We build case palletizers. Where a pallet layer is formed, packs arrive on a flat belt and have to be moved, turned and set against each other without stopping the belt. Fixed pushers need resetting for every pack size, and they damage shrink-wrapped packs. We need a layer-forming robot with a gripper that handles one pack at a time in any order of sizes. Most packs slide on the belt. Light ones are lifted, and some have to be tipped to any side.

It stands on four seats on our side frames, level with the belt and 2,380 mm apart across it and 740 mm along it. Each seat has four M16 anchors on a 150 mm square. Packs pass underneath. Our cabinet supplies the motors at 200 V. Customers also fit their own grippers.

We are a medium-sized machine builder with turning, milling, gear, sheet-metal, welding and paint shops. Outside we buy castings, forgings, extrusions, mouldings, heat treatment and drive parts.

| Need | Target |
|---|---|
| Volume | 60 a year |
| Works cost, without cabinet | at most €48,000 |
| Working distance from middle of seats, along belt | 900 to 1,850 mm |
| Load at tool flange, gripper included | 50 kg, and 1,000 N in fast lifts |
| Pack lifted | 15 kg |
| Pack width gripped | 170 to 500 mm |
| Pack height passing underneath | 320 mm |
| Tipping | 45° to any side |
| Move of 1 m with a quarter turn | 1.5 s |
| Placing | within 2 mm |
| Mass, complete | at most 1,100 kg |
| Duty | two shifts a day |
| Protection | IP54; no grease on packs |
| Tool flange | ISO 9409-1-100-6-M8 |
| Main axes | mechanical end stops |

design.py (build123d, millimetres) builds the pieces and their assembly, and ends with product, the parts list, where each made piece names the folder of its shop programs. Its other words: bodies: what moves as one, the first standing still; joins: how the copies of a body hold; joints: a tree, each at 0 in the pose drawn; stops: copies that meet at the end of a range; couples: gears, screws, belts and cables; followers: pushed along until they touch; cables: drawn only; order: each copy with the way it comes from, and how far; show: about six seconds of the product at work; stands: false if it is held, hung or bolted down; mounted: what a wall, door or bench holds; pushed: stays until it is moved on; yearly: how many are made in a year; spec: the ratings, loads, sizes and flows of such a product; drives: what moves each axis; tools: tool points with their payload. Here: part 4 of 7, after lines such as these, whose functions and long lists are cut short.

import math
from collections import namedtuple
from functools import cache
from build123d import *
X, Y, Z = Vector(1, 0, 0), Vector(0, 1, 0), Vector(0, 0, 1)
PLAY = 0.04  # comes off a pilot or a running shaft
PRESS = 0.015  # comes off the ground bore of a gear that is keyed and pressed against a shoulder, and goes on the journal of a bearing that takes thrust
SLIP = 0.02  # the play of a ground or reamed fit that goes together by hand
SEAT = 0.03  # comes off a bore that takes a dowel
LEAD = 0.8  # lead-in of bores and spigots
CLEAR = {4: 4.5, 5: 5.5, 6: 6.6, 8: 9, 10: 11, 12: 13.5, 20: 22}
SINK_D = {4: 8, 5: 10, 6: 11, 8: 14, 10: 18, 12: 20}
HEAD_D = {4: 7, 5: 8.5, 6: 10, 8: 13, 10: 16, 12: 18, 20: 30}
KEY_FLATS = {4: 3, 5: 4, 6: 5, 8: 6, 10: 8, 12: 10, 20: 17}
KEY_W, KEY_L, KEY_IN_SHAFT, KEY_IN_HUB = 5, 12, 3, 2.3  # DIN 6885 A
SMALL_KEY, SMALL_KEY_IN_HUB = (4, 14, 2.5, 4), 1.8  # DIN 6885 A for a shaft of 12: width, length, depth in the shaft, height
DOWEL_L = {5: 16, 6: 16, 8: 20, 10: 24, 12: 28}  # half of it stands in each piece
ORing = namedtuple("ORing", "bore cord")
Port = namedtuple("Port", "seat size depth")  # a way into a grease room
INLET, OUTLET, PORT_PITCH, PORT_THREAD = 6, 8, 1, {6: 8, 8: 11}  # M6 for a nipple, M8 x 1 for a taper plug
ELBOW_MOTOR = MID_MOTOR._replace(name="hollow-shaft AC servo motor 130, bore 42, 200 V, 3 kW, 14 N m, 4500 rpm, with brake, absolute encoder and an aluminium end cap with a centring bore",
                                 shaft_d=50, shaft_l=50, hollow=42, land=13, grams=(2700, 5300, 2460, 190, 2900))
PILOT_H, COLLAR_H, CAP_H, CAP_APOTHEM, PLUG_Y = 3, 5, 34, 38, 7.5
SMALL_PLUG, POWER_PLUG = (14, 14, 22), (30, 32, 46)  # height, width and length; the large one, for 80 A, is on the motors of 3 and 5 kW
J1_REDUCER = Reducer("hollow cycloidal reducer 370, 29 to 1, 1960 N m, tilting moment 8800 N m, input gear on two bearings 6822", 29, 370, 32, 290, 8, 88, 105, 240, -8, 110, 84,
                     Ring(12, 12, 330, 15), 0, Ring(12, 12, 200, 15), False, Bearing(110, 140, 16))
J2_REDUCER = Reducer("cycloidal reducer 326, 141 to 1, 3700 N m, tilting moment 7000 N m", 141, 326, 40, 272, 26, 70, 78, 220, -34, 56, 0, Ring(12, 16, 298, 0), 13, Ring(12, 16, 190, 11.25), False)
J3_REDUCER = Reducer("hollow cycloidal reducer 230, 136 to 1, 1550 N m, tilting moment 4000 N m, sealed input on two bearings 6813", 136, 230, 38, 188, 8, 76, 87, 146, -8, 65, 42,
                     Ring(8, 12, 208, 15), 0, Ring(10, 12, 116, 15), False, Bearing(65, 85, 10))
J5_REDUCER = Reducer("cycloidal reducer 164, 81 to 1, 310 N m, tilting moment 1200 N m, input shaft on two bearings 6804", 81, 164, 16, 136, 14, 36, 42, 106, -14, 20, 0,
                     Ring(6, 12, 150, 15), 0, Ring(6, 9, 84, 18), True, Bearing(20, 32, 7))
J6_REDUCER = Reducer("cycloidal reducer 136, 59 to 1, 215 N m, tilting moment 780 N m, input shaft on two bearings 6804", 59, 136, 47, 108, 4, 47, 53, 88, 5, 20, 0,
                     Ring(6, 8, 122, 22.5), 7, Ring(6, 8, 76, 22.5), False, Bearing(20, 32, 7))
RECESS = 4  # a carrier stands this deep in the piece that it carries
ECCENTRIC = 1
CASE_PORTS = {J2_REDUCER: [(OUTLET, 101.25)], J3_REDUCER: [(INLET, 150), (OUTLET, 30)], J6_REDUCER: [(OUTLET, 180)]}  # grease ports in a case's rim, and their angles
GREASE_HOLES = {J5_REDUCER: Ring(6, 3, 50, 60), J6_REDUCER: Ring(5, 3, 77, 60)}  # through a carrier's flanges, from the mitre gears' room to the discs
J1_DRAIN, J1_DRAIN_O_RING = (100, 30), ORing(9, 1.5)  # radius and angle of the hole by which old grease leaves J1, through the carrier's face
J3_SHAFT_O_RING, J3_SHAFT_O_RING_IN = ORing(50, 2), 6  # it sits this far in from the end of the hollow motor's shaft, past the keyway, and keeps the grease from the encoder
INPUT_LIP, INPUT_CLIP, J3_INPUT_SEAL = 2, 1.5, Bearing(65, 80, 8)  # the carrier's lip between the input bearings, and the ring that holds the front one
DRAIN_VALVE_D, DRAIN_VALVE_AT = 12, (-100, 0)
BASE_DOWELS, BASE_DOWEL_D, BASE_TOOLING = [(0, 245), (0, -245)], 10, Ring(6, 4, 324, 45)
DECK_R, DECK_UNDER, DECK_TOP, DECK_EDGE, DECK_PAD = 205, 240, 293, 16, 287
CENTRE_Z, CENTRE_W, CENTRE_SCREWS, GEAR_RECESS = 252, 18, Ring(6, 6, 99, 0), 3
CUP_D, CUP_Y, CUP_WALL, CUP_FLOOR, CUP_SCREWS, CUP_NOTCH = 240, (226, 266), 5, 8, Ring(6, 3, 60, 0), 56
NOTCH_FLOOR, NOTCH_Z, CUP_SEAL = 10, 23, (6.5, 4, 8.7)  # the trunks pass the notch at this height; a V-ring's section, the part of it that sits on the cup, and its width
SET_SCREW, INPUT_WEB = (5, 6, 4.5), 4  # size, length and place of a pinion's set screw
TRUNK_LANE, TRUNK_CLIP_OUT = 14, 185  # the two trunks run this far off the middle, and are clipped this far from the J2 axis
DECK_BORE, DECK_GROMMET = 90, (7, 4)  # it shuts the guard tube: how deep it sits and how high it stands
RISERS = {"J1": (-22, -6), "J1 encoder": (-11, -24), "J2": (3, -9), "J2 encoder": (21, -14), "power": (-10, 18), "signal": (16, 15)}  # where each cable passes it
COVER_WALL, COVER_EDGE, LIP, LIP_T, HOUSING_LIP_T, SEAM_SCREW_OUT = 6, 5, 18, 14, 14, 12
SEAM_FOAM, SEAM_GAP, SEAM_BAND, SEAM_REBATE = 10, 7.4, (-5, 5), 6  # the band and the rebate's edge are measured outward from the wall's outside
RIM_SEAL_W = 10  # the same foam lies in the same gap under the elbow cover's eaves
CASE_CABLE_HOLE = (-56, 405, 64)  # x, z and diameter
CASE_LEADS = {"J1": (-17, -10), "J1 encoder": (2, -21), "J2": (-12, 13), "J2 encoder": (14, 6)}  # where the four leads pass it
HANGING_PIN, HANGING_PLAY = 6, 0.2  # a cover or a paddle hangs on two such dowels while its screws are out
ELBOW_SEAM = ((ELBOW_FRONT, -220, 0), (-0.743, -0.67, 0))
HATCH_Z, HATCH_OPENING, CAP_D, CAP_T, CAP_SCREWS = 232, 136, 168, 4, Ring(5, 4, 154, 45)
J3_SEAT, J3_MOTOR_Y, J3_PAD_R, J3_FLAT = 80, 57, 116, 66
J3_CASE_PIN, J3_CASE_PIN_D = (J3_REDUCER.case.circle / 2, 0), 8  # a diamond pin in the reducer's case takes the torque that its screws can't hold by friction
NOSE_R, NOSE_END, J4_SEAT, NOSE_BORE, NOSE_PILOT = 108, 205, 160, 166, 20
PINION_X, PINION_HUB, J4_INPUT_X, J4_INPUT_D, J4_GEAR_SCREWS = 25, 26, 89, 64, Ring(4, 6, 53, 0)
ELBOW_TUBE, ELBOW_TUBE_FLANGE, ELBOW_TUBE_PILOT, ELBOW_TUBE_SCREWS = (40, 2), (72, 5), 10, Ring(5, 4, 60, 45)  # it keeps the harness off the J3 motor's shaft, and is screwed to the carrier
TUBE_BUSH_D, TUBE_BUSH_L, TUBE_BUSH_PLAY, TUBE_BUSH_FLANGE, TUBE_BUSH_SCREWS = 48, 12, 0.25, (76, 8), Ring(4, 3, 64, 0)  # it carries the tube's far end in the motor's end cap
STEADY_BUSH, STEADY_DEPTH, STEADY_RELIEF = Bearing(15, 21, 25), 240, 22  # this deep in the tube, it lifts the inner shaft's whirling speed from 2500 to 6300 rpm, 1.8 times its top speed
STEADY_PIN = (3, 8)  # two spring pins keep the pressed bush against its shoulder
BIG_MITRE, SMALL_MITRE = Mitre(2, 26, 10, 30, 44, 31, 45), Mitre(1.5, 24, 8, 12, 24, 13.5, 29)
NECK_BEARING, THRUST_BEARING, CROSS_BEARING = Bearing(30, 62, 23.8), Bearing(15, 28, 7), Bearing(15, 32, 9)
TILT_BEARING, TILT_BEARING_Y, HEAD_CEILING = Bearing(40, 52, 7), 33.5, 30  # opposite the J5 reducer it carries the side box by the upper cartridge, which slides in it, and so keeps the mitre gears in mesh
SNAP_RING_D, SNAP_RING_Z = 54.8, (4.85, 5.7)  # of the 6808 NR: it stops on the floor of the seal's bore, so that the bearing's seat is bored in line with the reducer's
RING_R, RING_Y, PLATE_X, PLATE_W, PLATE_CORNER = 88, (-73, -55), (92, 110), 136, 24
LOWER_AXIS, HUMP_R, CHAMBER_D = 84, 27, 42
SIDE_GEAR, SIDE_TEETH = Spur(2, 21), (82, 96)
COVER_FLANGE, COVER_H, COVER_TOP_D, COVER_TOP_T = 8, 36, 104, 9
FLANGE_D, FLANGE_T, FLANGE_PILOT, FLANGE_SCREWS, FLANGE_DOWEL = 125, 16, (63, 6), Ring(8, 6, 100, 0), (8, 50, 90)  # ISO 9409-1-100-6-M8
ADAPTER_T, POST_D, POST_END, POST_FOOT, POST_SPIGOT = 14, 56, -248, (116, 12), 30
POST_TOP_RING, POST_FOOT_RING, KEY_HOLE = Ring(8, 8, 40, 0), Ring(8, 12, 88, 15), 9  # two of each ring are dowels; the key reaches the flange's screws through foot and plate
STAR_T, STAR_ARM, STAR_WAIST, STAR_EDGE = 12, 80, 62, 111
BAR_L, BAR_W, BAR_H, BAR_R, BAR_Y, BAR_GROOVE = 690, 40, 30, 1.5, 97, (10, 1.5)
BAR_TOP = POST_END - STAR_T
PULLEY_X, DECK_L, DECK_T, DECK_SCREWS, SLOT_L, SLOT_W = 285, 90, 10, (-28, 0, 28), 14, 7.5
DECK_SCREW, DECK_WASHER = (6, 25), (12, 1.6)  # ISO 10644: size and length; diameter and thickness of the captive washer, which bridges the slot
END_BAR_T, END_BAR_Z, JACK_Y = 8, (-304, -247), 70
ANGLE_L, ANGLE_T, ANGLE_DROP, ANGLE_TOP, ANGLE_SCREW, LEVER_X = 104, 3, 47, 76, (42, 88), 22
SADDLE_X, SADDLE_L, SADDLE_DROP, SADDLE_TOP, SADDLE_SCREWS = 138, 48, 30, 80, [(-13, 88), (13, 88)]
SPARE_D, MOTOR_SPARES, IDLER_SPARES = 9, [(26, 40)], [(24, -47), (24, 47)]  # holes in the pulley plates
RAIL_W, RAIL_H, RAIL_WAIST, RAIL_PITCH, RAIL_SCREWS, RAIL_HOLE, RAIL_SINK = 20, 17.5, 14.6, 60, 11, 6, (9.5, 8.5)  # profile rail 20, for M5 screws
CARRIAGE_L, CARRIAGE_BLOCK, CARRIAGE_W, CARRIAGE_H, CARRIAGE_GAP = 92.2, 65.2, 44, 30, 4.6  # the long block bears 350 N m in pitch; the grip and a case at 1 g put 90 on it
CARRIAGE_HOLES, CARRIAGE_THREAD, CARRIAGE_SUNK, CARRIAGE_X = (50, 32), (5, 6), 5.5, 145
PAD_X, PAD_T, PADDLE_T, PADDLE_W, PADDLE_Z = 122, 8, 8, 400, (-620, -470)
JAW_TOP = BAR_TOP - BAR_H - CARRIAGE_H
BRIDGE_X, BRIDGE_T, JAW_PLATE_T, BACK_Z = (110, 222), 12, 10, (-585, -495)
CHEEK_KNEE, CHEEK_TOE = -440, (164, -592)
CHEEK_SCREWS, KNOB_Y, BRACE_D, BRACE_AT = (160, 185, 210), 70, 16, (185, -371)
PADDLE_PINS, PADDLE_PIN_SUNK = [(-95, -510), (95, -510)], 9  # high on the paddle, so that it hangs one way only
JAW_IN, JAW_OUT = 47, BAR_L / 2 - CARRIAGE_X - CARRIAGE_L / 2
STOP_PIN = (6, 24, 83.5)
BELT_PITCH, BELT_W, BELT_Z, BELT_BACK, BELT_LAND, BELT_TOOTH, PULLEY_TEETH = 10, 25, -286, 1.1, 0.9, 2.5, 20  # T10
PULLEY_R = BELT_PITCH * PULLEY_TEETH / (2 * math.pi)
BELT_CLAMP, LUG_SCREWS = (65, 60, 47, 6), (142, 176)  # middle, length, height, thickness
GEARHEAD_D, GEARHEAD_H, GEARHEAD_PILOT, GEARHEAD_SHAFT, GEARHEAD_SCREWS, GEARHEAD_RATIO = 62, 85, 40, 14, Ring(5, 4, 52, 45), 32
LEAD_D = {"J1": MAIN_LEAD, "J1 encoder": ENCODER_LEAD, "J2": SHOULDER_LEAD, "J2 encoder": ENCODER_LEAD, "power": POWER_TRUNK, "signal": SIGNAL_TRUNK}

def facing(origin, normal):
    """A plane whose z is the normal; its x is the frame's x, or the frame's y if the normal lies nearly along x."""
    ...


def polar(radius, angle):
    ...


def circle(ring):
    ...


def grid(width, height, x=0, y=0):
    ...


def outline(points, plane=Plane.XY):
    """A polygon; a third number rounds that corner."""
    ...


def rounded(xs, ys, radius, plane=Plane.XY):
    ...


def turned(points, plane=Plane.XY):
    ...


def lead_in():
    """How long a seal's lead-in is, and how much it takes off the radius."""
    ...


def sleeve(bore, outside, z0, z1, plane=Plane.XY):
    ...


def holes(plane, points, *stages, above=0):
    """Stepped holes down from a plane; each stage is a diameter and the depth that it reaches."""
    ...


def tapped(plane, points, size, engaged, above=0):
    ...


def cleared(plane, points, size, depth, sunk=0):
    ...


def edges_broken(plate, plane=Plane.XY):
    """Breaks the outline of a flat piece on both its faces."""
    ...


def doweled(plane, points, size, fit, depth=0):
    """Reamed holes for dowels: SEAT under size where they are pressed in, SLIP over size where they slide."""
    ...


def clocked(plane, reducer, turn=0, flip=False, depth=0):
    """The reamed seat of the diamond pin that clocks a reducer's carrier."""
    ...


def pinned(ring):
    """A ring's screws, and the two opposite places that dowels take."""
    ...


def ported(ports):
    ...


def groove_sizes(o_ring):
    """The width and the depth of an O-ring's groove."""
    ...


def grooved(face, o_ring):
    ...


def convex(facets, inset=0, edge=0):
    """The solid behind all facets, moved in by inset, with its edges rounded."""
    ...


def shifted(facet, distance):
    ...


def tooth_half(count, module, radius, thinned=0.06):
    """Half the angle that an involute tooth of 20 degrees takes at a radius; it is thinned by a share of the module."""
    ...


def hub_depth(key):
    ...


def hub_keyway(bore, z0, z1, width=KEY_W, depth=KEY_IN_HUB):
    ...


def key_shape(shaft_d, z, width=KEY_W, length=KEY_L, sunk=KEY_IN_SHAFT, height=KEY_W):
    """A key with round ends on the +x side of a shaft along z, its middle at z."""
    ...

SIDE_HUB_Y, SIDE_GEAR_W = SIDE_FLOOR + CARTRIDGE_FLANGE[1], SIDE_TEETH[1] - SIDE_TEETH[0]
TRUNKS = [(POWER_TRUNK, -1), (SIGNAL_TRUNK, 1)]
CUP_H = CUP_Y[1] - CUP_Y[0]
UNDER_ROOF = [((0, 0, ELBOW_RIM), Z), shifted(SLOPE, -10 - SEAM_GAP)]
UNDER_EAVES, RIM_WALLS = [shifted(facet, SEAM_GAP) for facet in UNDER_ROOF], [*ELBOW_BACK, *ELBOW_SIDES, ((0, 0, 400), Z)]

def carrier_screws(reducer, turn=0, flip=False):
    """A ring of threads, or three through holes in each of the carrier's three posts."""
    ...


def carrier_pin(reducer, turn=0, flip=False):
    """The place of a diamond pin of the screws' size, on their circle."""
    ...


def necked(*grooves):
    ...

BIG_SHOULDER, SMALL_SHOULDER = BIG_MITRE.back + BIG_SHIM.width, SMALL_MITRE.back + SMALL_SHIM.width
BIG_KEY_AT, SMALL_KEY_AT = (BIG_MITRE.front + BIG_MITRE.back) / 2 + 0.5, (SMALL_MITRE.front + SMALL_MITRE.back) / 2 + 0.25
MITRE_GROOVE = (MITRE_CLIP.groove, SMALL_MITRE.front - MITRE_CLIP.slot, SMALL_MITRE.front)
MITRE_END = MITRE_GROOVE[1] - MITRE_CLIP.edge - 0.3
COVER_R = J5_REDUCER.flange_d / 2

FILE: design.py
WRIST_COVER = [(J5_REDUCER.body_d / 2, 0, 0.5), (COVER_R, 0, 0.5), (COVER_R, COVER_FLANGE, 1), (69.5, COVER_FLANGE), (69.5, 22), (COVER_TOP_D / 2, COVER_H), (0, COVER_H),
               (0, COVER_H - COVER_TOP_T), (COVER_TOP_D / 2 + 2, COVER_H - COVER_TOP_T), (J5_REDUCER.body_d / 2 - 3, 19), (J5_REDUCER.body_d / 2 - 3, J5_REDUCER.back + 1), (J5_REDUCER.body_d / 2, J5_REDUCER.back + 1)]
COVER_PORT = Port(Plane.XY.offset(COVER_H), OUTLET, COVER_TOP_T)


def make_wrist_cover():
    with BuildPart() as cover:
        add(turned(WRIST_COVER))
        cleared(Plane.XY.offset(COVER_FLANGE), circle(J5_REDUCER.case), 6, COVER_FLANGE)
        ported([COVER_PORT])
    return cover.part


TOOL_FLANGE = [(J6_REDUCER.carrier_d / 2, -FLANGE_T, 0.5), (FLANGE_D / 2, -FLANGE_T, 1), (FLANGE_D / 2, 0, 1), (FLANGE_PILOT[0] / 2, 0, LEAD), (FLANGE_PILOT[0] / 2, -FLANGE_PILOT[1]),
               (0, -FLANGE_PILOT[1]), (0, RECESS - FLANGE_T), (J6_REDUCER.carrier_d / 2, RECESS - FLANGE_T)]
FLANGE_PIN = polar(*FLANGE_DOWEL[1:])


def make_tool_flange():
    with BuildPart() as flange:
        add(turned(TOOL_FLANGE))
        cleared(Plane.XY, circle(J6_REDUCER.carrier), 6, FLANGE_T, sunk=7)
        clocked(Plane.XY, J6_REDUCER, depth=FLANGE_T)
        holes(Plane.XY, circle(FLANGE_SCREWS), (FLANGE_SCREWS.size, FLANGE_T))
        holes(Plane.XY, [FLANGE_PIN], (FLANGE_DOWEL[0] - SEAT, FLANGE_T))
    return flange.part


# Clamp: some pieces are built where they stand, in the clamp's frame, the others flat or about their own middle

POST_RECESS = 2
ADAPTER = [(0, FLANGE_PILOT[1] - 1), ((FLANGE_PILOT[0] - PLAY) / 2, FLANGE_PILOT[1] - 1, LEAD), ((FLANGE_PILOT[0] - PLAY) / 2, 0), (FLANGE_D / 2, 0, 0.5), (FLANGE_D / 2, -ADAPTER_T, 1),
           (POST_D / 2, -ADAPTER_T, 0.5), (POST_D / 2, POST_RECESS - ADAPTER_T), (0, POST_RECESS - ADAPTER_T)]
POST_TOP = POST_RECESS - ADAPTER_T
(POST_TOP_SCREWS, POST_TOP_DOWELS), (POST_FOOT_SCREWS, POST_FOOT_DOWELS) = pinned(POST_TOP_RING), pinned(POST_FOOT_RING)
TOOL_POST = [(0, POST_TOP), ((POST_D - PLAY) / 2, POST_TOP, LEAD), ((POST_D - PLAY) / 2, POST_END + POST_FOOT[1], 5), (POST_FOOT[0] / 2, POST_END + POST_FOOT[1], 1), (POST_FOOT[0] / 2, POST_END, 0.5),
             ((POST_SPIGOT - PLAY) / 2, POST_END), ((POST_SPIGOT - PLAY) / 2, POST_END - 5, LEAD), (0, POST_END - 5)]


def make_tool_adapter():
    with BuildPart() as adapter:
        add(turned(ADAPTER))
        cleared(Plane.XY, circle(FLANGE_SCREWS), 8, ADAPTER_T)
        holes(Plane.XY, [(FLANGE_PIN[0], -FLANGE_PIN[1])], (FLANGE_DOWEL[0] + SLIP, ADAPTER_T))
        cleared(Plane.XY.offset(FLANGE_PILOT[1] - 1), POST_TOP_SCREWS, 8, 20, sunk=9)
        doweled(Plane.XY.offset(FLANGE_PILOT[1] - 1), POST_TOP_DOWELS, POST_TOP_RING.size, SLIP, 20)
    return adapter.part


def make_tool_post():
    with BuildPart() as post:
        add(turned(TOOL_POST))
        tapped(Plane.XY.offset(POST_TOP), POST_TOP_SCREWS, 8, 17)
        doweled(Plane.XY.offset(POST_TOP), POST_TOP_DOWELS, POST_TOP_RING.size, -SEAT)
        foot = Plane.XY.offset(POST_END + POST_FOOT[1])
        cleared(foot, POST_FOOT_SCREWS, 8, POST_FOOT[1])
        doweled(foot, POST_FOOT_DOWELS, POST_FOOT_RING.size, SLIP, POST_FOOT[1])
        holes(foot, circle(FLANGE_SCREWS), (KEY_HOLE, POST_FOOT[1]))
    return post.part


STAR_SCREWS, ANGLE_SCREWS = grid(2 * STAR_ARM, 2 * BAR_Y), [(k * ANGLE_SCREW[0], side * ANGLE_SCREW[1]) for k in (-1, 0, 1) for side in (-1, 1)]
FRAME_W = 2 * BAR_Y + BAR_W


def make_star_plate():
    quarter = [(STAR_WAIST, 38, 30), (STAR_ARM + 32, STAR_EDGE, 12)]
    points = [*quarter, *[(-x, y, r) for x, y, r in quarter[::-1]], *[(-x, -y, r) for x, y, r in quarter], *[(x, -y, r) for x, y, r in quarter[::-1]]]
    top = Plane.XY.offset(POST_END)
    with BuildPart() as plate:
        extrude(outline(points, top), -STAR_T)
        holes(top, [(0, 0)], (POST_SPIGOT, STAR_T))
        holes(top, POST_FOOT_SCREWS, (8, STAR_T))
        doweled(top, POST_FOOT_DOWELS, POST_FOOT_RING.size, -SEAT, STAR_T)
        holes(top, circle(FLANGE_SCREWS), (KEY_HOLE, STAR_T))
        holes(top, ANGLE_SCREWS, (6, STAR_T))
        cleared(top, STAR_SCREWS, 8, STAR_T)
    return plate.part


RAIL_HOLES = [(RAIL_PITCH * (k - RAIL_SCREWS // 2), 0) for k in range(RAIL_SCREWS)]
STOP_X = CARRIAGE_X - CARRIAGE_L / 2 - JAW_IN - STOP_PIN[0] / 2
BAR_MID = BAR_TOP - BAR_H / 2


def make_frame_bar():
    """Along x about its own middle; +y is its outer side."""
    top, under = Plane.XY.offset(BAR_H / 2), facing((0, 0, -BAR_H / 2), -Z)
    with BuildPart() as bar:
        with BuildSketch(Plane.YZ):
            RectangleRounded(BAR_W, BAR_H, BAR_R)
        extrude(amount=BAR_L / 2, both=True)
        add(block((-BAR_L / 2, BAR_L / 2), (-BAR_GROOVE[0] / 2, BAR_GROOVE[0] / 2), (BAR_H / 2 - BAR_GROOVE[1], BAR_H / 2)), mode=Mode.SUBTRACT)
        tapped(top, [(side * STAR_ARM, 0) for side in (-1, 1)], 8, 18)
        tapped(top, [(side * PULLEY_X + x, 0) for side in (-1, 1) for x in DECK_SCREWS], 6, 15)
        tapped(top, [(side * SADDLE_X + x, y - BAR_Y) for side in (-1, 1) for x, y in SADDLE_SCREWS], 6, 9)
        tapped(under, RAIL_HOLES, 5, 11)
        holes(under, [(side * STOP_X, BAR_Y - STOP_PIN[2]) for side in (-1, 1)], (STOP_PIN[0] - SEAT, 10))
        tapped(facing((0, BAR_W / 2, 0), Y), [(side * LEVER_X, 0) for side in (-1, 1)], 6, 9)
        for side in (-1, 1):
            tapped(facing((side * BAR_L / 2, 0, 0), X * side), [(0, 0)], 6, 12)
    return bar.part


def make_end_bar():
    """Flat: x runs across the frame, y is the height."""
    with BuildPart() as bar:
        extrude(rounded((-FRAME_W / 2, FRAME_W / 2), END_BAR_Z, 4), END_BAR_T)
        cleared(Plane.XY.offset(END_BAR_T), END_BAR_SCREWS, 6, END_BAR_T)
        cleared(Plane.XY.offset(END_BAR_T), JACK_SCREWS, 5, END_BAR_T)
    return bar.part


END_BAR_SCREWS, JACK_SCREWS = [(side * BAR_Y, BAR_MID) for side in (-1, 1)], [(side * JACK_Y, BAR_TOP + DECK_T / 2) for side in (-1, 1)]
DECK_HOLES = [(x, side * BAR_Y) for side in (-1, 1) for x in DECK_SCREWS]


def pulley_plate(spares):
    """Slots let the jack screws draw it out to tighten the belt."""
    with BuildPart() as plate:
        with BuildSketch():
            RectangleRounded(DECK_L, FRAME_W - 4, 6)
            with Locations(DECK_HOLES):
                SlotOverall(SLOT_L, SLOT_W, mode=Mode.SUBTRACT)
            with Locations(spares):
                Circle(SPARE_D / 2, mode=Mode.SUBTRACT)
        extrude(amount=DECK_T)
        tapped(facing((DECK_L / 2, 0, 0), X), [(y, z - BAR_TOP) for y, z in JACK_SCREWS], 5, 16)
    return plate.part


def make_motor_plate():
    with BuildPart() as plate:
        add(pulley_plate(MOTOR_SPARES))
        holes(Plane.XY.offset(DECK_T), [(0, 0)], (GEARHEAD_PILOT, DECK_T))
        cleared(Plane.XY.offset(DECK_T), circle(GEARHEAD_SCREWS), 5, DECK_T)
    return plate.part


def make_idler_plate():
    with BuildPart() as plate:
        add(pulley_plate(IDLER_SPARES))
        holes(Plane.XY.offset(DECK_T), [(0, 0)], (12, DECK_T))
    return plate.part


def edge_angle(length, level, start, drop, play=0):
    """Bent sheet that lies on a level and hangs down the frame's +y side."""
    side, top = FRAME_W / 2 + play, level + ANGLE_T
    section = [(start, level), (side, level, ANGLE_T), (side, top - drop), (side + ANGLE_T, top - drop), (side + ANGLE_T, top, 2 * ANGLE_T), (start, top)]
    return Solid.extrude(outline(section, Plane.YZ.offset(-length / 2)), X * length)


def make_lever_angle():
    with BuildPart() as angle:
        add(edge_angle(ANGLE_L, POST_END, ANGLE_TOP, ANGLE_DROP))
        cleared(Plane.XY.offset(POST_END + ANGLE_T), [p for p in ANGLE_SCREWS if p[1] > 0], 6, ANGLE_T)
        cleared(facing((0, FRAME_W / 2 + ANGLE_T, BAR_MID), Y), [(-LEVER_X, 0), (LEVER_X, 0)], 6, ANGLE_T)
    return angle.part


def make_bar_saddle():
    with BuildPart() as saddle:
        add(edge_angle(SADDLE_L, BAR_TOP, SADDLE_TOP, SADDLE_DROP, play=BAR_R))
        cleared(Plane.XY.offset(BAR_TOP + ANGLE_T), SADDLE_SCREWS, 6, ANGLE_T)
    return saddle.part


CARRIAGE_SCREWS = [p for side in (-1, 1) for p in grid(*CARRIAGE_HOLES, CARRIAGE_X, side * BAR_Y)]
LUG_Y0 = PULLEY_R + BELT_BACK
LUG_FEET = [(x, LUG_Y0 + JAW_PLATE_T / 2) for x in LUG_SCREWS]
BACK_X = PAD_X + PAD_T + PADDLE_T
BACK_SCREWS = [(BACK_X + JAW_PLATE_T / 2, z) for z in (BACK_Z[0] + 15, BACK_Z[1] - 15)]
CHEEK_TOP_SCREWS = [(x, JAW_TOP - BRIDGE_T / 2) for x in CHEEK_SCREWS]
KNOBS = [(side * KNOB_Y, sum(BACK_Z) / 2) for side in (-1, 1)]
CLAMP_SCREWS = [(BELT_CLAMP[0] + u, BELT_Z + v) for u in (-20, 0, 20) for v in (-18, 18)]
JAW_W = FRAME_W + 6


def make_jaw_bridge():
    under = facing((0, 0, JAW_TOP - BRIDGE_T), -Z)
    with BuildPart() as bridge:
        extrude(outline([(x, y) for x, y in zip((*BRIDGE_X, *BRIDGE_X[::-1]), (-JAW_W / 2, -JAW_W / 2, JAW_W / 2, JAW_W / 2))], Plane.XY.offset(JAW_TOP)), -BRIDGE_T)
        cleared(under, CARRIAGE_SCREWS, CARRIAGE_THREAD[0], BRIDGE_T, CARRIAGE_SUNK)
        cleared(Plane.XY.offset(JAW_TOP), LUG_FEET, 5, BRIDGE_T)
        for side in (-1, 1):
            tapped(facing((0, side * JAW_W / 2, JAW_TOP - BRIDGE_T / 2), Y * side), [(x, 0) for x in CHEEK_SCREWS], 6, 10)
    return bridge.part


def make_jaw_cheek():
    """Flat: y is the height."""
    with BuildPart() as cheek:
        extrude(outline([(BACK_X, JAW_TOP, 3), (BACK_X, CHEEK_TOE[1], 3), (*CHEEK_TOE, 8), (BRIDGE_X[1], CHEEK_KNEE, 40), (BRIDGE_X[1], JAW_TOP, 3)]), JAW_PLATE_T)
        cleared(Plane.XY.offset(JAW_PLATE_T), [*CHEEK_TOP_SCREWS, BRACE_AT], 6, JAW_PLATE_T)
        cleared(Plane.XY.offset(JAW_PLATE_T), BACK_SCREWS, 5, JAW_PLATE_T)
    return cheek.part


def make_jaw_brace():
    with BuildPart() as brace:
        Cylinder(BRACE_D / 2, JAW_W)
        for side in (-1, 1):
            tapped(facing((0, 0, side * JAW_W / 2), Z * side), [(0, 0)], 6, 10)
    return brace.part


def make_jaw_back():
    """Flat: x runs across the frame, y is the height."""
    with BuildPart() as back:
        with Locations((0, sum(BACK_Z) / 2, JAW_PLATE_T / 2)):
            Box(JAW_W, BACK_Z[1] - BACK_Z[0], JAW_PLATE_T)
        cleared(Plane.XY.offset(JAW_PLATE_T), KNOBS, 6, JAW_PLATE_T)
        doweled(Plane.XY.offset(JAW_PLATE_T), PADDLE_PINS, HANGING_PIN, -SEAT, JAW_PLATE_T)
        for side in (-1, 1):
            tapped(facing((side * JAW_W / 2, 0, JAW_PLATE_T / 2), X * side), [(z, 0) for _, z in BACK_SCREWS], 5, 10)
    return back.part


def make_paddle():
    with BuildPart() as paddle:
        extrude(rounded((-PADDLE_W / 2, PADDLE_W / 2), PADDLE_Z, 15), PADDLE_T)
        edges_broken(paddle)
        holes(Plane.XY.offset(PADDLE_T), KNOBS, (6, PADDLE_T))
        holes(Plane.XY.offset(PADDLE_T), PADDLE_PINS, (HANGING_PIN + HANGING_PLAY, PADDLE_T))
    return paddle.part


def make_grip_pad():
    with BuildPart() as pad:
        extrude(rounded((-PADDLE_W / 2, PADDLE_W / 2), PADDLE_Z, 15), PAD_T)
    return pad.part


def make_belt_lug():
    """Flat: y is the height."""
    middle, length, height, _ = BELT_CLAMP
    x0, x1, top, low, end = middle - length / 2, middle + length / 2, BELT_Z + height / 2, BELT_Z - height / 2, LUG_SCREWS[1] + 12
    with BuildPart() as lug:
        extrude(outline([(x0, top, 4), (x0, low - 6, 4), (BRIDGE_X[0] - 14, low - 6, 8), (BRIDGE_X[0], JAW_TOP), (end, JAW_TOP), (end, low + 6, 4), (x1, low + 6, 8), (x1, top, 4)]), JAW_PLATE_T)
        holes(Plane.XY.offset(JAW_PLATE_T), CLAMP_SCREWS, (5, JAW_PLATE_T))
        tapped(facing((0, JAW_TOP, JAW_PLATE_T / 2), -Y), [(x, 0) for x in LUG_SCREWS], 5, 8)
    return lug.part


# Bought: servo motors. The flange's face is z = 0 and the shaft points to +z


def revolved(*profiles):
    with BuildPart() as piece:
        add([turned(profile) for profile in profiles])
    return piece.part


def ring(bore, outside, z0, z1):
    with BuildPart() as piece:
        add(sleeve(bore, outside, z0, z1))
    return piece.part


def block(xs, ys, zs):
    return Solid.make_box(xs[1] - xs[0], ys[1] - ys[0], zs[1] - zs[0], Plane((xs[0], ys[0], zs[0])))


def octagon(apothem, z0, z1):
    return Solid.extrude(outline([polar(apothem / math.cos(math.pi / 8), 22.5 + 45 * k) for k in range(8)], Plane.XY.offset(z0)), Z * (z1 - z0))


def motor_sizes(motor):
    """Half the width of body and cap, the bore, where the body ends, and the rotor's journal."""
    half = min(motor.square / 2, motor.screws.circle / 2 - HEAD_D[motor.screws.size] / 2 - 1)
    return half, min(half, CAP_APOTHEM + motor.hollow / 3), round(1.74 * half), CAP_H - motor.length, motor.shaft_d + 4


def motor_seat(motor):
    """The outside of the rotor's bearings."""
    return motor.shaft_d + 4 + (26 if motor.hollow else motor.shaft_d + 4)


def motor_plugs(motor):
    """The middle and the size of the power plug, and of the encoder plug."""
    half, cap, _, rear, _ = motor_sizes(motor)
    power, small = Vector(POWER_PLUG if motor.key > KEY_W else SMALL_PLUG), Vector(SMALL_PLUG)
    return (Vector(half + power.X / 2, PLUG_Y, rear + power.Z / 2 + 2), power), (Vector(cap + small.X / 2, -PLUG_Y, rear - small.Z / 2 - 4), small)


def plug(at, size):
    return Solid.extrude(rounded((at.X - size.X / 2 - 3, at.X + size.X / 2), (at.Y - size.Y / 2, at.Y + size.Y / 2), 2, Plane.XY.offset(at.Z - size.Z / 2)), Z * size.Z)


def motor_housing(motor):
    (half, _, bore, rear, journal), seat = motor_sizes(motor), motor_seat(motor)
    with BuildPart() as housing:
        with BuildSketch():
            Rectangle(motor.square, motor.square)
            Circle(motor.screws.circle / 2 + 1.25 * motor.screws.size, mode=Mode.INTERSECT)
        extrude(amount=-motor.flange)
        add([octagon(half, rear, -motor.flange), plug(*motor_plugs(motor)[0])])
        add(turned([(0, 0), ((motor.pilot - PLAY) / 2, 0), ((motor.pilot - PLAY) / 2, PILOT_H, 0.5), (0, PILOT_H)]))
        holes(Plane.XY.offset(PILOT_H), [(0, 0)], (journal + 0.4, PILOT_H), (seat, PILOT_H + motor.flange), (bore, PILOT_H - rear - motor.flange), (seat, PILOT_H - rear))
        cleared(Plane.XY, circle(motor.screws), motor.screws.size, motor.flange)
        if motor.o_ring:
            grooved(Plane.XY, motor.o_ring)
    return housing.part


def motor_stator(motor):
    _, _, bore, rear, _ = motor_sizes(motor)
    z0, z1, gap, turn = 0.6 * rear, -motor.flange - 2, 0.3 * bore, 0.07 * -rear
    return revolved([(gap, z0 + turn), (gap + 1, z0 + turn), (gap + 1, z0), (bore / 2 - 2, z0), (bore / 2 - 2, z0 + turn), (bore / 2, z0 + turn), (bore / 2, z1 - turn),
                     (bore / 2 - 2, z1 - turn), (bore / 2 - 2, z1), (gap + 1, z1), (gap + 1, z1 - turn), (gap, z1 - turn)])


def motor_brake(motor):
    _, _, bore, rear, journal = motor_sizes(motor)
    z0, z1, inner = rear + motor.flange, 0.62 * rear, journal / 2 + 1
    return revolved([(inner, z0), (bore / 2, z0), (bore / 2, z1), (inner, z1), (inner, z1 - 2), (0.42 * bore, z1 - 2), (0.42 * bore, z1 - 5), (inner, z1 - 5)])


def motor_rotor(motor):
    """Shaft with its key, magnets, brake disc and code disc."""
    _, cap, bore, rear, journal = motor_sizes(motor)
    shaft, seat, magnets, disc, turn = motor.shaft_d / 2, journal / 2 - 0.02, 0.3 * bore - 0.6, 0.62 * rear - 2.3, 0.07 * -rear
    (length, drop), keyed = lead_in(), motor.shaft_l - motor.land
    tip = [(shaft - drop, motor.shaft_l), (shaft, motor.shaft_l - length)] if motor.land else [(shaft, motor.shaft_l, 0.5)]
    with BuildPart() as rotor:
        add(turned([(0, motor.shaft_l), *tip, (shaft, COLLAR_H), (seat, COLLAR_H), (seat, -motor.flange - 2 - turn), (magnets, -motor.flange - 2 - turn),
                    (magnets, 0.6 * rear + turn), (seat, 0.6 * rear + turn), (seat, disc), (0.4 * bore, disc), (0.4 * bore, disc - 2.4), (seat, disc - 2.4), (seat, rear - 10),
                    (cap - 12, rear - 10), (cap - 12, rear - 11), (0, rear - 11)]))
        add(key_shape(motor.shaft_d, (keyed + COLLAR_H) / 2, motor.key - 0.03, keyed - COLLAR_H - 4, 2, 2 + key_height(motor.key)))
        if motor.key > KEY_W:
            holes(Plane.XY.offset(motor.shaft_l), [(0, 0)], (motor.hollow, motor.shaft_l + motor.length) if motor.hollow else (6, 15))
    return rotor.part


def key_height(width):
    return 1.2 if width < KEY_W else 2 if width == KEY_W else 3


def motor_bearing(motor):
    return grooved_ring(motor.shaft_d + 4, motor_seat(motor), motor.flange)


def grooved_ring(bore, outside, width):
    """A ball bearing as one piece; the grooves in its faces lie between its rings."""
    r0, r1 = bore / 2, outside / 2
    a, b, sunk = r0 + 0.3 * (r1 - r0), r0 + 0.7 * (r1 - r0), 0.12 * width
    return revolved([(r0, 0), (a, 0), (a, sunk), (b, sunk), (b, 0), (r1, 0), (r1, width), (b, width), (b, width - sunk), (a, width - sunk), (a, width), (r0, width)])


def encoder_cap(motor):
    _, cap, _, rear, _ = motor_sizes(motor)
    with BuildPart() as hood:
        add(octagon(cap, -motor.length, rear))
        chamfer(hood.edges().group_by(Axis.Z)[0], 3)
        add(plug(*motor_plugs(motor)[1]))
        holes(Plane.XY.offset(rear), [(0, 0)], (2 * cap - 6, 15), (2 * cap - 12, CAP_H - (TUBE_BUSH_L if motor.hollow else 3)), *[(TUBE_BUSH_D, CAP_H)] * bool(motor.hollow))
        if motor.hollow:
            holes(facing((0, 0, -motor.length), -Z), circle(TUBE_BUSH_SCREWS), (TUBE_BUSH_SCREWS.size, TUBE_BUSH_L - 2))
    return hood.part


def encoder_board(motor):
    _, cap, _, rear, _ = motor_sizes(motor)
    with BuildPart() as board:
        add(sleeve(motor.hollow, 2 * cap - 6, rear - 15, rear - 13.4))
        add([block((cap - 20, cap - 12), (-4, 4), (rear - 13.4, rear - 11.5)), Pos(-0.75 * motor.hollow, 0) * block((-7, 7), (-7, 7), (rear - 17, rear - 15)),
             Pos(0, 0.75 * motor.hollow) * block((10, 18), (-9, 9), (rear - 21, rear - 15))])
    return board.part


# Bought: cycloidal reducers, with their teeth and pins left out


def reducer_sizes(reducer):
    """Where the planets end, both faces of the carrier's rear flange, the inner face of its front flange, the bearings' outside, and the cranks' circle and journal."""
    length, ring_w = reducer.front - reducer.first, (reducer.carrier_d - reducer.input_d) / 2
    planet, rear, inner, front = (round(reducer.first + share * length) for share in (0.15, 0.18, 0.38, 0.71))
    seat = reducer.main.outside if reducer.main else round(0.4 * reducer.carrier_d + 0.6 * reducer.body_d)
    return planet, rear, inner, front, seat, (reducer.carrier_d + reducer.input_d) / 4, round(0.28 * ring_w)


def main_bearing_width(reducer):
    return reducer.main.width if reducer.main else round(0.15 * (reducer.front - reducer.first))


def input_seats(reducer):
    """Where the input's two bearings begin, and where the front one ends."""
    _, rear, _, front, *_ = reducer_sizes(reducer)
    return rear, front + INPUT_LIP, front + INPUT_LIP + reducer.inputs.width


def input_collar(reducer):
    return reducer.input_d + 0.2 * (reducer.inputs.outside - reducer.input_d)


def case_o_ring(reducer):
    return ORing(reducer.body_d + 4, 2) if reducer.body_d > 150 else ORing(reducer.body_d + 2, 1.5)


def carrier_o_ring(reducer):
    """An open carrier is sealed outside its through screws, or round its bore; a closed one, or one with a sealed input, needs none."""
    return ORing(reducer.carrier.circle + 12, 2) if reducer.through else ORing(reducer.bore + 16, 2) if reducer is J1_REDUCER else None


def case_ports(reducer):
    """They open beside the discs; that of J2, whose inlet is behind the reducer, opens at the front one."""
    rim, (_, _, inner, front, *_) = reducer.flange_d / 2, reducer_sizes(reducer)
    z = front - 8 if reducer is J2_REDUCER else inner + 6
    return [Port(facing((*polar(rim, angle), z), polar(1, angle)), size, rim - reducer.carrier_d / 2) for size, angle in CASE_PORTS.get(reducer, [])]


def reducer_case(reducer):
    _, rear, inner, front, seat, _, _ = reducer_sizes(reducer)
    body, flange, pins = (reducer.body_d - PLAY) / 2, reducer.flange_d / 2, (seat + reducer.carrier_d) / 4
    nose = [(body, reducer.flange), (body, reducer.front, LEAD)] if reducer.front > reducer.flange else []
    with BuildPart() as case:
        add(turned([(seat / 2, -reducer.back), (body, -reducer.back, LEAD), (body, 0), (flange, 0, 0.5), (flange, reducer.flange, 0.5), *nose, (seat / 2, reducer.front), (seat / 2, front),
                    (pins, front), (pins, inner), (seat / 2, inner)]))
        cleared(Plane.XY.offset(reducer.flange), circle(reducer.case), reducer.case.size, reducer.flange, reducer.sunk)
        grooved(facing((0, 0, 0), -Z), case_o_ring(reducer))
        if reducer is J3_REDUCER:
            doweled(facing((0, 0, 0), -Z), [J3_CASE_PIN], J3_CASE_PIN_D, 0, J3_CASE_PIN_D + 1)
        ported(case_ports(reducer))
    return case.part


def posts(reducer, grown=0):
    crank_r = reducer_sizes(reducer)[5]
    radius, width = (reducer.carrier.circle / 2, 1.6 * CLEAR[reducer.carrier.size]) if reducer.through else (crank_r, 0.2 * (reducer.carrier_d - reducer.input_d))
    with BuildSketch() as slots:
        for k in range(3):
            SlotArc(Edge.make_three_point_arc(*[polar(radius, 60 + 120 * k + a) for a in (-18, 0, 18)]), width + 2 * grown)
    return slots.sketch


def cranks(reducer):
    return [polar(reducer_sizes(reducer)[5], 120 * k) for k in range(3)]


def carrier_thread(reducer):
    return min(2 * reducer.carrier.size, reducer.out - reducer_sizes(reducer)[3] - 1)


def reducer_carrier(reducer):
    _, rear, inner, front, _, _, journal = reducer_sizes(reducer)
    rim, size, face = (reducer.carrier_d - PLAY) / 2, reducer.carrier.size, Plane.XY.offset(reducer.out)
    bore = reducer.inputs.outside - 4 if reducer.inputs else reducer.input_d + 1
    with BuildPart() as carrier:
        add([sleeve(bore, 2 * rim, rear, inner), turned([(reducer.bore / 2, front), (rim, front), (rim, reducer.out, LEAD), (reducer.bore / 2, reducer.out)])])
        extrude(Pos(0, 0, inner) * posts(reducer), front - inner, dir=Z)
        back = facing((0, 0, rear), -Z)
        holes(back, cranks(reducer), (journal, front - rear + 2))
        if reducer.inputs:
            (_, start, end), seat = input_seats(reducer), reducer.inputs.outside
            holes(back, [(0, 0)], (seat, reducer.inputs.width), (bore, start - rear), (seat, end - rear), (bore, end + 0.5 - rear), (input_collar(reducer) + 1, end + INPUT_CLIP + 1 - rear))
        if reducer.through:
            cleared(back, carrier_screws(reducer), size, reducer.out - rear, size + 1)
        else:
            holes(face, carrier_screws(reducer), (size, carrier_thread(reducer)))
        doweled(face, [carrier_pin(reducer)], size, 0, size + 1)
        if carrier_o_ring(reducer):
            grooved(face, carrier_o_ring(reducer))
        if reducer is J1_REDUCER:
            holes(face, [polar(*J1_DRAIN)], (INLET, reducer.out - front))
            grooved(Plane(face.location * Pos(polar(*J1_DRAIN))), J1_DRAIN_O_RING)
        if reducer is J3_REDUCER:
            add(sleeve(0, J3_INPUT_SEAL.outside, J3_SEAL_Z, J3_SEAL_Z + J3_INPUT_SEAL.width + 1), mode=Mode.SUBTRACT)
            holes(face, circle(ELBOW_TUBE_SCREWS), (ELBOW_TUBE_SCREWS.size, ELBOW_TUBE_PILOT - 1))
        if reducer in GREASE_HOLES:
            holes(back, circle(GREASE_HOLES[reducer]), (GREASE_HOLES[reducer].size, (reducer.out if reducer.through else inner) - rear))
        if reducer is J5_REDUCER:
            holes(face, [(0, 0)], (J5_COLLAR_D + 2, reducer.out - input_seats(reducer)[2] - 1))
    return carrier.part


def disc_width(reducer):
    _, _, inner, front, *_ = reducer_sizes(reducer)
    return (front - inner - 1) / 2


def cycloid_disc(reducer, side):
    _, _, inner, front, seat, _, journal = reducer_sizes(reducer)
    z0, width = (inner + 0.5 if side > 0 else front - 0.5 - disc_width(reducer)), disc_width(reducer)
    with BuildPart() as disc:
        add(Pos(side * ECCENTRIC, 0) * sleeve(reducer.input_d + 2 * ECCENTRIC + 2, (seat + reducer.carrier_d) / 2 - 2 * ECCENTRIC - 0.4, z0, z0 + width))
        extrude(Pos(side * ECCENTRIC, 0, z0) * posts(reducer, ECCENTRIC + 0.4), width, dir=Z, mode=Mode.SUBTRACT)
        holes(Plane.XY.offset(z0 + width), [(x + side * ECCENTRIC, y) for x, y in cranks(reducer)], (journal + 2 * ECCENTRIC + 2, width))
    return disc.part


def reducer_crank(reducer):
    """A crank shaft with its planet and its two eccentrics."""
    planet, _, inner, front, _, crank_r, journal = reducer_sizes(reducer)
    lobe, middle = journal + 2 * ECCENTRIC + 2, (inner + front) / 2
    with BuildPart() as crank:
        add([sleeve(0, 2 * crank_r - reducer.input_d - 0.6, reducer.first + 1, planet), sleeve(0, journal, planet, front + 2)])
        add([Pos(ECCENTRIC, 0) * sleeve(0, lobe, inner + 0.5, middle), Pos(-ECCENTRIC, 0) * sleeve(0, lobe, middle, front - 0.5)])
    return crank.part


def main_bearing(reducer):
    return grooved_ring(reducer.carrier_d, reducer_sizes(reducer)[4], main_bearing_width(reducer))


def input_bearing(reducer):
    return grooved_ring(*reducer.inputs)

def lip_seal(bore, outside, width):
    r, high = bore / 2, (outside - bore) / 2
    return revolved([(r + 0.25 * high, 0), (r + high, 0), (r + high, width), (r + 0.72 * high, width), (r + 0.72 * high, 0.3 * width), (r + 0.36 * high, 0.3 * width),
                     (r + 0.36 * high, 0.92 * width), (r + 0.2 * high, 0.92 * width), (r, 0.72 * width), (r + 0.2 * high, 0.3 * width)])


def free_seal(shaft, seat, width):
    """A lip seal before it is fitted: its lip is under the shaft's size, its case over the seat's."""
    return lip_seal(shaft - 0.6, seat + 0.1, width)


def reducer_seal(reducer):
    _, _, _, front, seat, _, _ = reducer_sizes(reducer)
    return free_seal(reducer.carrier_d, seat, reducer.front - front - main_bearing_width(reducer) - 1)


J1_INPUT_Z, J4_INPUT_Z = DECK_UNDER - CENTRE_Z - GEAR_RECESS, J4_INPUT_X - J4_SEAT
J5_SEAT_Y = RING_Y[0] - J5_REDUCER.flange
J5_BEVEL_Z, J6_BEVEL_Z, J5_COLLAR_D = -BIG_SHOULDER - J5_SEAT_Y, LOWER_AXIS + SMALL_SHOULDER - PLATE_X[1], 38
J3_SEAL_Z, J3_SHAFT_END = input_seats(J3_REDUCER)[2] + INPUT_CLIP + 1, J3_MOTOR_Y + ELBOW_MOTOR.shaft_l - J3_SEAT


def borne_input(reducer, start, end=None):
    """An input's shaft, with the collar and the ring that hold it in its bearings."""
    (rear, _, last), collar = input_seats(reducer), input_collar(reducer)
    return [sleeve(reducer.bore, reducer.input_d, start, end or last + INPUT_CLIP), sleeve(reducer.bore, collar, rear - 0.9, rear), sleeve(reducer.bore, collar, last, last + INPUT_CLIP)]


def flanged_input(reducer, face, flange_d, screws):
    """A hollow input gear; the gear that drives it is screwed to its end."""
    with BuildPart() as gear:
        add(turned([(reducer.bore / 2, face), ((flange_d - PLAY) / 2, face, 0.5), ((flange_d - PLAY) / 2, face + 12), (reducer.bore / 2, face + 12)]))
        add(borne_input(reducer, face + 5))
        holes(facing((0, 0, face), -Z), circle(screws), (screws.size, 2.5 * screws.size))
    return gear.part


def make_j3_input():
    """The hollow motor's shaft and its key slide into it, and the shaft's plain end through an O-ring."""
    motor, first, reach = ELBOW_MOTOR, J3_REDUCER.first, J3_SHAFT_END + 1
    (width, depth), gland = groove_sizes(J3_SHAFT_O_RING), J3_SHAFT_END - J3_SHAFT_O_RING_IN
    with BuildPart() as gear:
        add(borne_input(J3_REDUCER, first, J3_SEAL_Z + J3_INPUT_SEAL.width))
        add(turned([(0, first - 1), (motor.shaft_d / 2 + 2, first - 1), ((motor.shaft_d + SLIP) / 2, first + 1), ((motor.shaft_d + SLIP) / 2, reach), (0, reach)]), mode=Mode.SUBTRACT)
        add(sleeve(0, motor.shaft_d + 2 * depth, gland - width / 2, gland + width / 2), mode=Mode.SUBTRACT)
        hub_keyway(motor.shaft_d, first, reach - motor.land, motor.key, hub_depth(motor.key))
    return gear.part


def keyed_input(reducer, motor, reach):
    """An input gear that is keyed and screwed to the motor's shaft, which ends at z = reach."""
    with BuildPart() as gear:
        add(sleeve(0, reducer.input_d, reducer.first, reducer_sizes(reducer)[3] - 0.5))
        holes(facing((0, 0, reducer.first), -Z), [(0, 0)], (motor.shaft_d + 0.02, reach - reducer.first), (CLEAR[6], reach - reducer.first + INPUT_WEB), (SINK_D[6], reducer.out - reducer.first))
        hub_keyway(motor.shaft_d, reducer.first, reach, motor.key, key_height(motor.key) + 0.3)
    return gear.part


def make_j5_input():
    end, seat = -BIG_MITRE.front - J5_SEAT_Y, BIG_MITRE.bore / 2
    with BuildPart() as gear:
        add(borne_input(J5_REDUCER, J5_REDUCER.first, J5_BEVEL_Z))
        add(turned([(0, J5_BEVEL_Z - 4), (J5_COLLAR_D / 2, J5_BEVEL_Z - 4), (J5_COLLAR_D / 2, J5_BEVEL_Z), (seat, J5_BEVEL_Z), (seat, end, 0.5), (0, end)]))
        add(key_shape(BIG_MITRE.bore, -BIG_KEY_AT - J5_SEAT_Y), mode=Mode.SUBTRACT)
    return gear.part


def make_j6_input():
    """Its mitre gear slides onto the key by hand: a press would bear on the reducer's bearings."""
    apex, seat = J6_BEVEL_Z - SMALL_SHOULDER, (SMALL_MITRE.bore - PRESS - SLIP) / 2
    with BuildPart() as gear:
        add(turned([(0, MITRE_END), (seat, MITRE_END, 0.3), (seat, SMALL_SHOULDER), (0, SMALL_SHOULDER)], Plane.XY.offset(apex)))
        necked((MITRE_GROOVE[0], apex + MITRE_GROOVE[1], apex + MITRE_GROOVE[2]))
        add(borne_input(J6_REDUCER, J6_BEVEL_Z))
        add(key_shape(SMALL_MITRE.bore, apex + SMALL_KEY_AT, *SMALL_KEY), mode=Mode.SUBTRACT)
    return gear.part


def mitre_gear(mitre):
    """One of a lapped Zerol pair, with the apex at the origin and a gap on +x. The teeth are drawn straight."""
    module, count, half = mitre.module, mitre.teeth, math.sqrt(0.5)
    cone, root, bore, key = module * count / 2 / half, -1.25 * module, (mitre.bore - PRESS) / 2, KEY_W if mitre is BIG_MITRE else SMALL_KEY[0]
    toe = 1 - mitre.face / cone
    on_cone = lambda height, share=1: (share * half * (cone + height), share * half * (cone - height))
    heel, nose = on_cone(root - module), on_cone(root - 0.5 * module, toe)
    front = [(nose[0], mitre.front)] if mitre.front > nose[1] + 1 else [(nose[0] - 0.5, mitre.front)]
    back_cone = Plane((half * cone, 0, half * cone), (half, 0, -half), (half, 0, half))
    flank = [polar(cone + h, 180 * half / count - tooth_half(count / half, module, cone + h)) for h in (root, root / 2, 0, module / 2, 1.2 * module)]
    rise, fall = ([back_cone.from_local_coords((u - cone, side * v)) for u, v in flank] for side in (1, -1))
    gap = Solid.make_loft([Wire([Edge.make_spline([p * k for p in rise]), Edge.make_line(rise[-1] * k, fall[-1] * k), Edge.make_spline([p * k for p in fall[::-1]]),
                                 Edge.make_line(fall[0] * k, rise[0] * k)]) for k in (toe - 0.03, 1.03)], ruled=True)
    with BuildPart() as gear:
        add(turned([(bore, mitre.back, 0.4), (mitre.hub / 2, mitre.back, 0.5), (mitre.hub / 2, heel[1] + 1.5), heel, on_cone(module), on_cone(module, toe), nose, *front, (bore, mitre.front)]))
        add([gap.rotate(Axis.Z, 360 * k / count) for k in range(count)], mode=Mode.SUBTRACT)
        hub_keyway(mitre.bore, mitre.front - 1, mitre.back, key, hub_depth(key))
    return gear.part


# Bought: bearings, seals and small parts


def o_ring(bore, cord):
    with BuildPart() as cord_ring:
        Torus((bore + cord) / 2, cord / 2)
    return cord_ring.part


def circlip(clip, way):
    """Sprung into its groove, with its gap at -y; way is 1 on a shaft and -1 in a bore."""
    floor, across = clip.groove / 2, clip.gap / 2 + clip.hole
    down = math.sqrt((floor + way * (clip.lug - clip.hole)) ** 2 - across**2)
    inner, outer = sorted((floor, floor + way * clip.lug))
    with BuildPart() as spring:
        with BuildSketch():
            Circle(floor)
            with Locations((0, 0.2 * way * clip.band)):
                Circle(floor + 0.8 * way * clip.band, mode=Mode.ADD if way > 0 else Mode.SUBTRACT)
            with Locations((0, -floor)):
                Rectangle(2 * (across + clip.hole), floor + clip.lug)
            Circle(outer, mode=Mode.INTERSECT)
            Circle(inner, mode=Mode.SUBTRACT)
            Rectangle(clip.gap, 2 * outer, align=(Align.CENTER, Align.MAX), mode=Mode.SUBTRACT)
            with Locations((-across, -down), (across, -down)):
                Circle(clip.hole / 2, mode=Mode.SUBTRACT)
        extrude(amount=clip.thickness)
    return spring.part


def make_steady_bush():
    """As it is sold, s7 outside, for a seat of H7."""
    bore, outside = (STEADY_BUSH.bore + PLAY) / 2, (STEADY_BUSH.outside + PLAY) / 2
    return revolved([(bore, 0, 0.4), (outside, 0, 0.4), (outside, STEADY_BUSH.width, 0.4), (bore, STEADY_BUSH.width, 0.4)])


def make_spring_pin():
    """As it sits in its hole."""
    d, length = STEADY_PIN
    with BuildPart() as pin:
        add(turned([(0.3 * d, -length), (d / 2, -length, 0.3), (d / 2, 0, 0.3), (0.3 * d, 0)]))
        add(block((0, d), (-0.15, 0.15), (-length, 0)), mode=Mode.SUBTRACT)
    return pin.part


def shim(size):
    return ring(size.bore + 0.1, size.outside, 0, size.width)


def make_spacer_ring():
    return ring(CROSS_BEARING.bore + 0.1, 20, 0, SIDE_TEETH[0] - SIDE_HUB_Y)


def race_r(bearing):
    return round(bearing.bore + 0.32 * (bearing.outside - bearing.bore), 1) / 2


def inner_ring(bearing):
    return revolved([(bearing.bore / 2, 0, 0.3), (race_r(bearing), 0), (race_r(bearing), bearing.width), (bearing.bore / 2, bearing.width, 0.3)])


def outer_ring(bearing):
    """With its seals, which lie a little below its faces."""
    inner, land, width = race_r(bearing) + 0.05, (bearing.bore + 0.75 * (bearing.outside - bearing.bore)) / 2, bearing.width
    return revolved([(inner, 0.4), (land, 0.4), (land, 0), (bearing.outside / 2, 0, 0.3), (bearing.outside / 2, width, 0.3), (land, width), (land, width - 0.4), (inner, width - 0.4)])


def make_tilt_bearing():
    with BuildPart() as bearing:
        add(grooved_ring(*TILT_BEARING))
        add(sleeve(TILT_BEARING.outside - 1, SNAP_RING_D, *SNAP_RING_Z))
    return bearing.part


def make_set_screw():
    size, length, _ = SET_SCREW
    with BuildPart() as screw:
        add(turned([(0, -length), (size / 2, -length, 0.7), (size / 2, 0, 0.4), (0, 0)]))
        with BuildSketch():
            RegularPolygon(1.25, 6, major_radius=False)
        extrude(amount=-3, mode=Mode.SUBTRACT)
    return screw.part


def needle_cup(bearing):
    return revolved([(bearing.bore / 2 + 0.02, 0), (bearing.outside / 2, 0, 0.4), (bearing.outside / 2, bearing.width, 0.4), (bearing.bore / 2 + 0.02, bearing.width)])


def cap_screw(size, length):
    with BuildPart() as screw:
        add(turned([(0, -length), (size / 2, -length, 0.1 * size), (size / 2, 0), (HEAD_D[size] / 2, 0), (HEAD_D[size] / 2, size, 0.1 * size), (0, size)]))
        with BuildSketch(Plane.XY.offset(size)):
            RegularPolygon(KEY_FLATS[size] / 2, 6, major_radius=False)
        extrude(amount=-0.55 * size, mode=Mode.SUBTRACT)
    return screw.part


def make_washer_screw():
    """z = 0 is the face on which its captive washer bears."""
    outside, thickness = DECK_WASHER
    with BuildPart() as screw:
        add(Pos(0, 0, thickness) * cap_screw(*DECK_SCREW))
        add(sleeve(0, outside, 0, thickness))
    return screw.part


def make_idler_nut():
    with BuildPart() as nut:
        with BuildSketch():
            RegularPolygon(9, 6, major_radius=False)
            Circle(6, mode=Mode.SUBTRACT)
        extrude(amount=10.8)
    return nut.part


def dowel(d, length):
    return revolved([(0, 0), (d / 2, 0, 0.1 * d), (d / 2, length, 0.1 * d), (0, length)])


def parallel_key(width, length, sunk, height):
    with BuildPart() as key:
        add(key_shape(2 * sunk, 0, width, length, sunk, height))
    return key.part


def make_grease_nipple():
    with BuildPart() as nipple:
        add(turned([(1.25, -5.5), (3, -5.5, 0.6), (3, 3), (2.45, 4.4), (2.45, 5.8), (3.25, 6.8), (3.25, 7.9), (1.6, 10.5), (0, 10.5), (0, 3), (1.25, 3)]))
        with BuildSketch():
            RegularPolygon(3.5, 6, major_radius=False)
            Circle(1.25, mode=Mode.SUBTRACT)
        extrude(amount=3)
    return nipple.part


def make_grease_plug():
    with BuildPart() as taper:
        add(turned([(0, -OUTLET), (OUTLET / 2 - OUTLET / 32, -OUTLET, 0.6), (OUTLET / 2, 0, 0.6), (0, 0)]))
        with BuildSketch():
            RegularPolygon(2, 6, major_radius=False)
        extrude(amount=-4, mode=Mode.SUBTRACT)
    return taper.part


def make_rim_seal():
    """Unsqueezed, as it lies on the elbow housing's rim."""
    with BuildPart() as strip:
        add(convex(RIM_WALLS))
        add(convex(RIM_WALLS, RIM_SEAL_W), mode=Mode.SUBTRACT)
        add(convex([*[shifted(facet, SEAM_FOAM) for facet in UNDER_ROOF], ELBOW_SEAM]), mode=Mode.INTERSECT)
        add(convex(UNDER_ROOF), mode=Mode.SUBTRACT)
    return strip.part


def grommet(hole, deep, high, leads):
    """Unsqueezed, with a hole for each lead."""
    with BuildPart() as rubber:
        add(turned([(0, -deep), (hole / 2 + 0.3, -deep, 1), (hole / 2 + 0.3, 0), (hole / 2 + 3, 0), (hole / 2 + 3, high), (0, high)]))
        for name, point in leads.items():
            holes(Plane.XY.offset(high), [point], (LEAD_D[name], deep + high))
    return rubber.part


def make_lead_grommet():
    return grommet(CASE_CABLE_HOLE[2], COVER_WALL, 2, {name: (x, -z) for name, (x, z) in CASE_LEADS.items()})


def make_deck_grommet():
    return grommet(DECK_BORE, *DECK_GROMMET, RISERS)


def make_notch_grommet():
    with BuildPart() as rubber:
        add(sleeve(CUP_D - 2 * CUP_WALL - 6, CUP_D, NOTCH_FLOOR, CUP_H))
        add(block((0, CUP_D), (-CUP_NOTCH / 2 - 0.3, CUP_NOTCH / 2 + 0.3), (0, CUP_H)), mode=Mode.INTERSECT)
        for d, side in TRUNKS:
            holes(facing((CUP_D / 2, side * TRUNK_LANE, NOTCH_Z), X), [(0, 0)], (d, 20))
    return rubber.part


def make_cup_seal():
    """A V-ring on the cup's rim, nearly as fitted: the upper arm, on which its lip runs, folds it back from a free width of 10.5 to 8, and it seals within 1.5 of that."""
    (high, seated, wide), r = CUP_SEAL, CUP_D / 2 - 0.2
    back = CUP_H - seated
    return revolved([(r, back), (r + high, back), (r + high, CUP_H), (r + 2, CUP_H + 0.5), (r + high, back + wide - 0.8), (r + high - 0.8, back + wide), (r, CUP_H + 1)])


def make_drain_valve():
    """A duckbill, which lets water out and nothing in."""
    r = DRAIN_VALVE_D / 2
    return revolved([(r - 2, -CAP_T), (r + 0.2, -CAP_T, 0.5), (r + 0.2, 0), (r + 2, 0), (r + 2, 2), (r - 1, 2), (1, 12), (0, 12), (0, 10), (r - 2, 0)])


def relieved(d, z, length):
    """Four flats leave two lands on a pin, toward +x and -x."""
    for side in (-1, 1):
        flats = [(-0.6, 0.12), (0, 0.42), (0.6, 0.12), (0.6, 0.6), (-0.6, 0.6)]
        extrude(outline([(d * x, d * side * y) for x, y in flats], Plane.XY.offset(z)), length, mode=Mode.SUBTRACT)


def make_diamond_pin():
    """Its upper part bears only across the line between the two dowels."""
    with BuildPart() as pin:
        add(dowel(BASE_DOWEL_D, 40))
        relieved(BASE_DOWEL_D, 16, 24)
    return pin.part


def clocking_pin(d):
    """Its shank is pressed into a link, down from z = 0; its head slides into a reducer, and bears only across the line to the pilot's centre."""
    shank, head = DOWEL_L[d] - d, (d - SLIP) / 2
    with BuildPart() as pin:
        add(turned([(0, -shank), (d / 2, -shank, 0.1 * d), (d / 2, 0), (head, 0), (head, d, 0.1 * d), (0, d)]))
        relieved(d, 0, d)
    return pin.part


def make_eye_bolt():
    with BuildPart() as bolt:
        add(turned([(0, -27), (8, -27, 1.2), (8, 0), (17.5, 0), (17.5, 5.4), (4, 12), (0, 12)]))
        with Locations(Pos(0, 0, 30.5) * Rot(90, 0, 0)):
            Torus(24.5, 7)
    return bolt.part
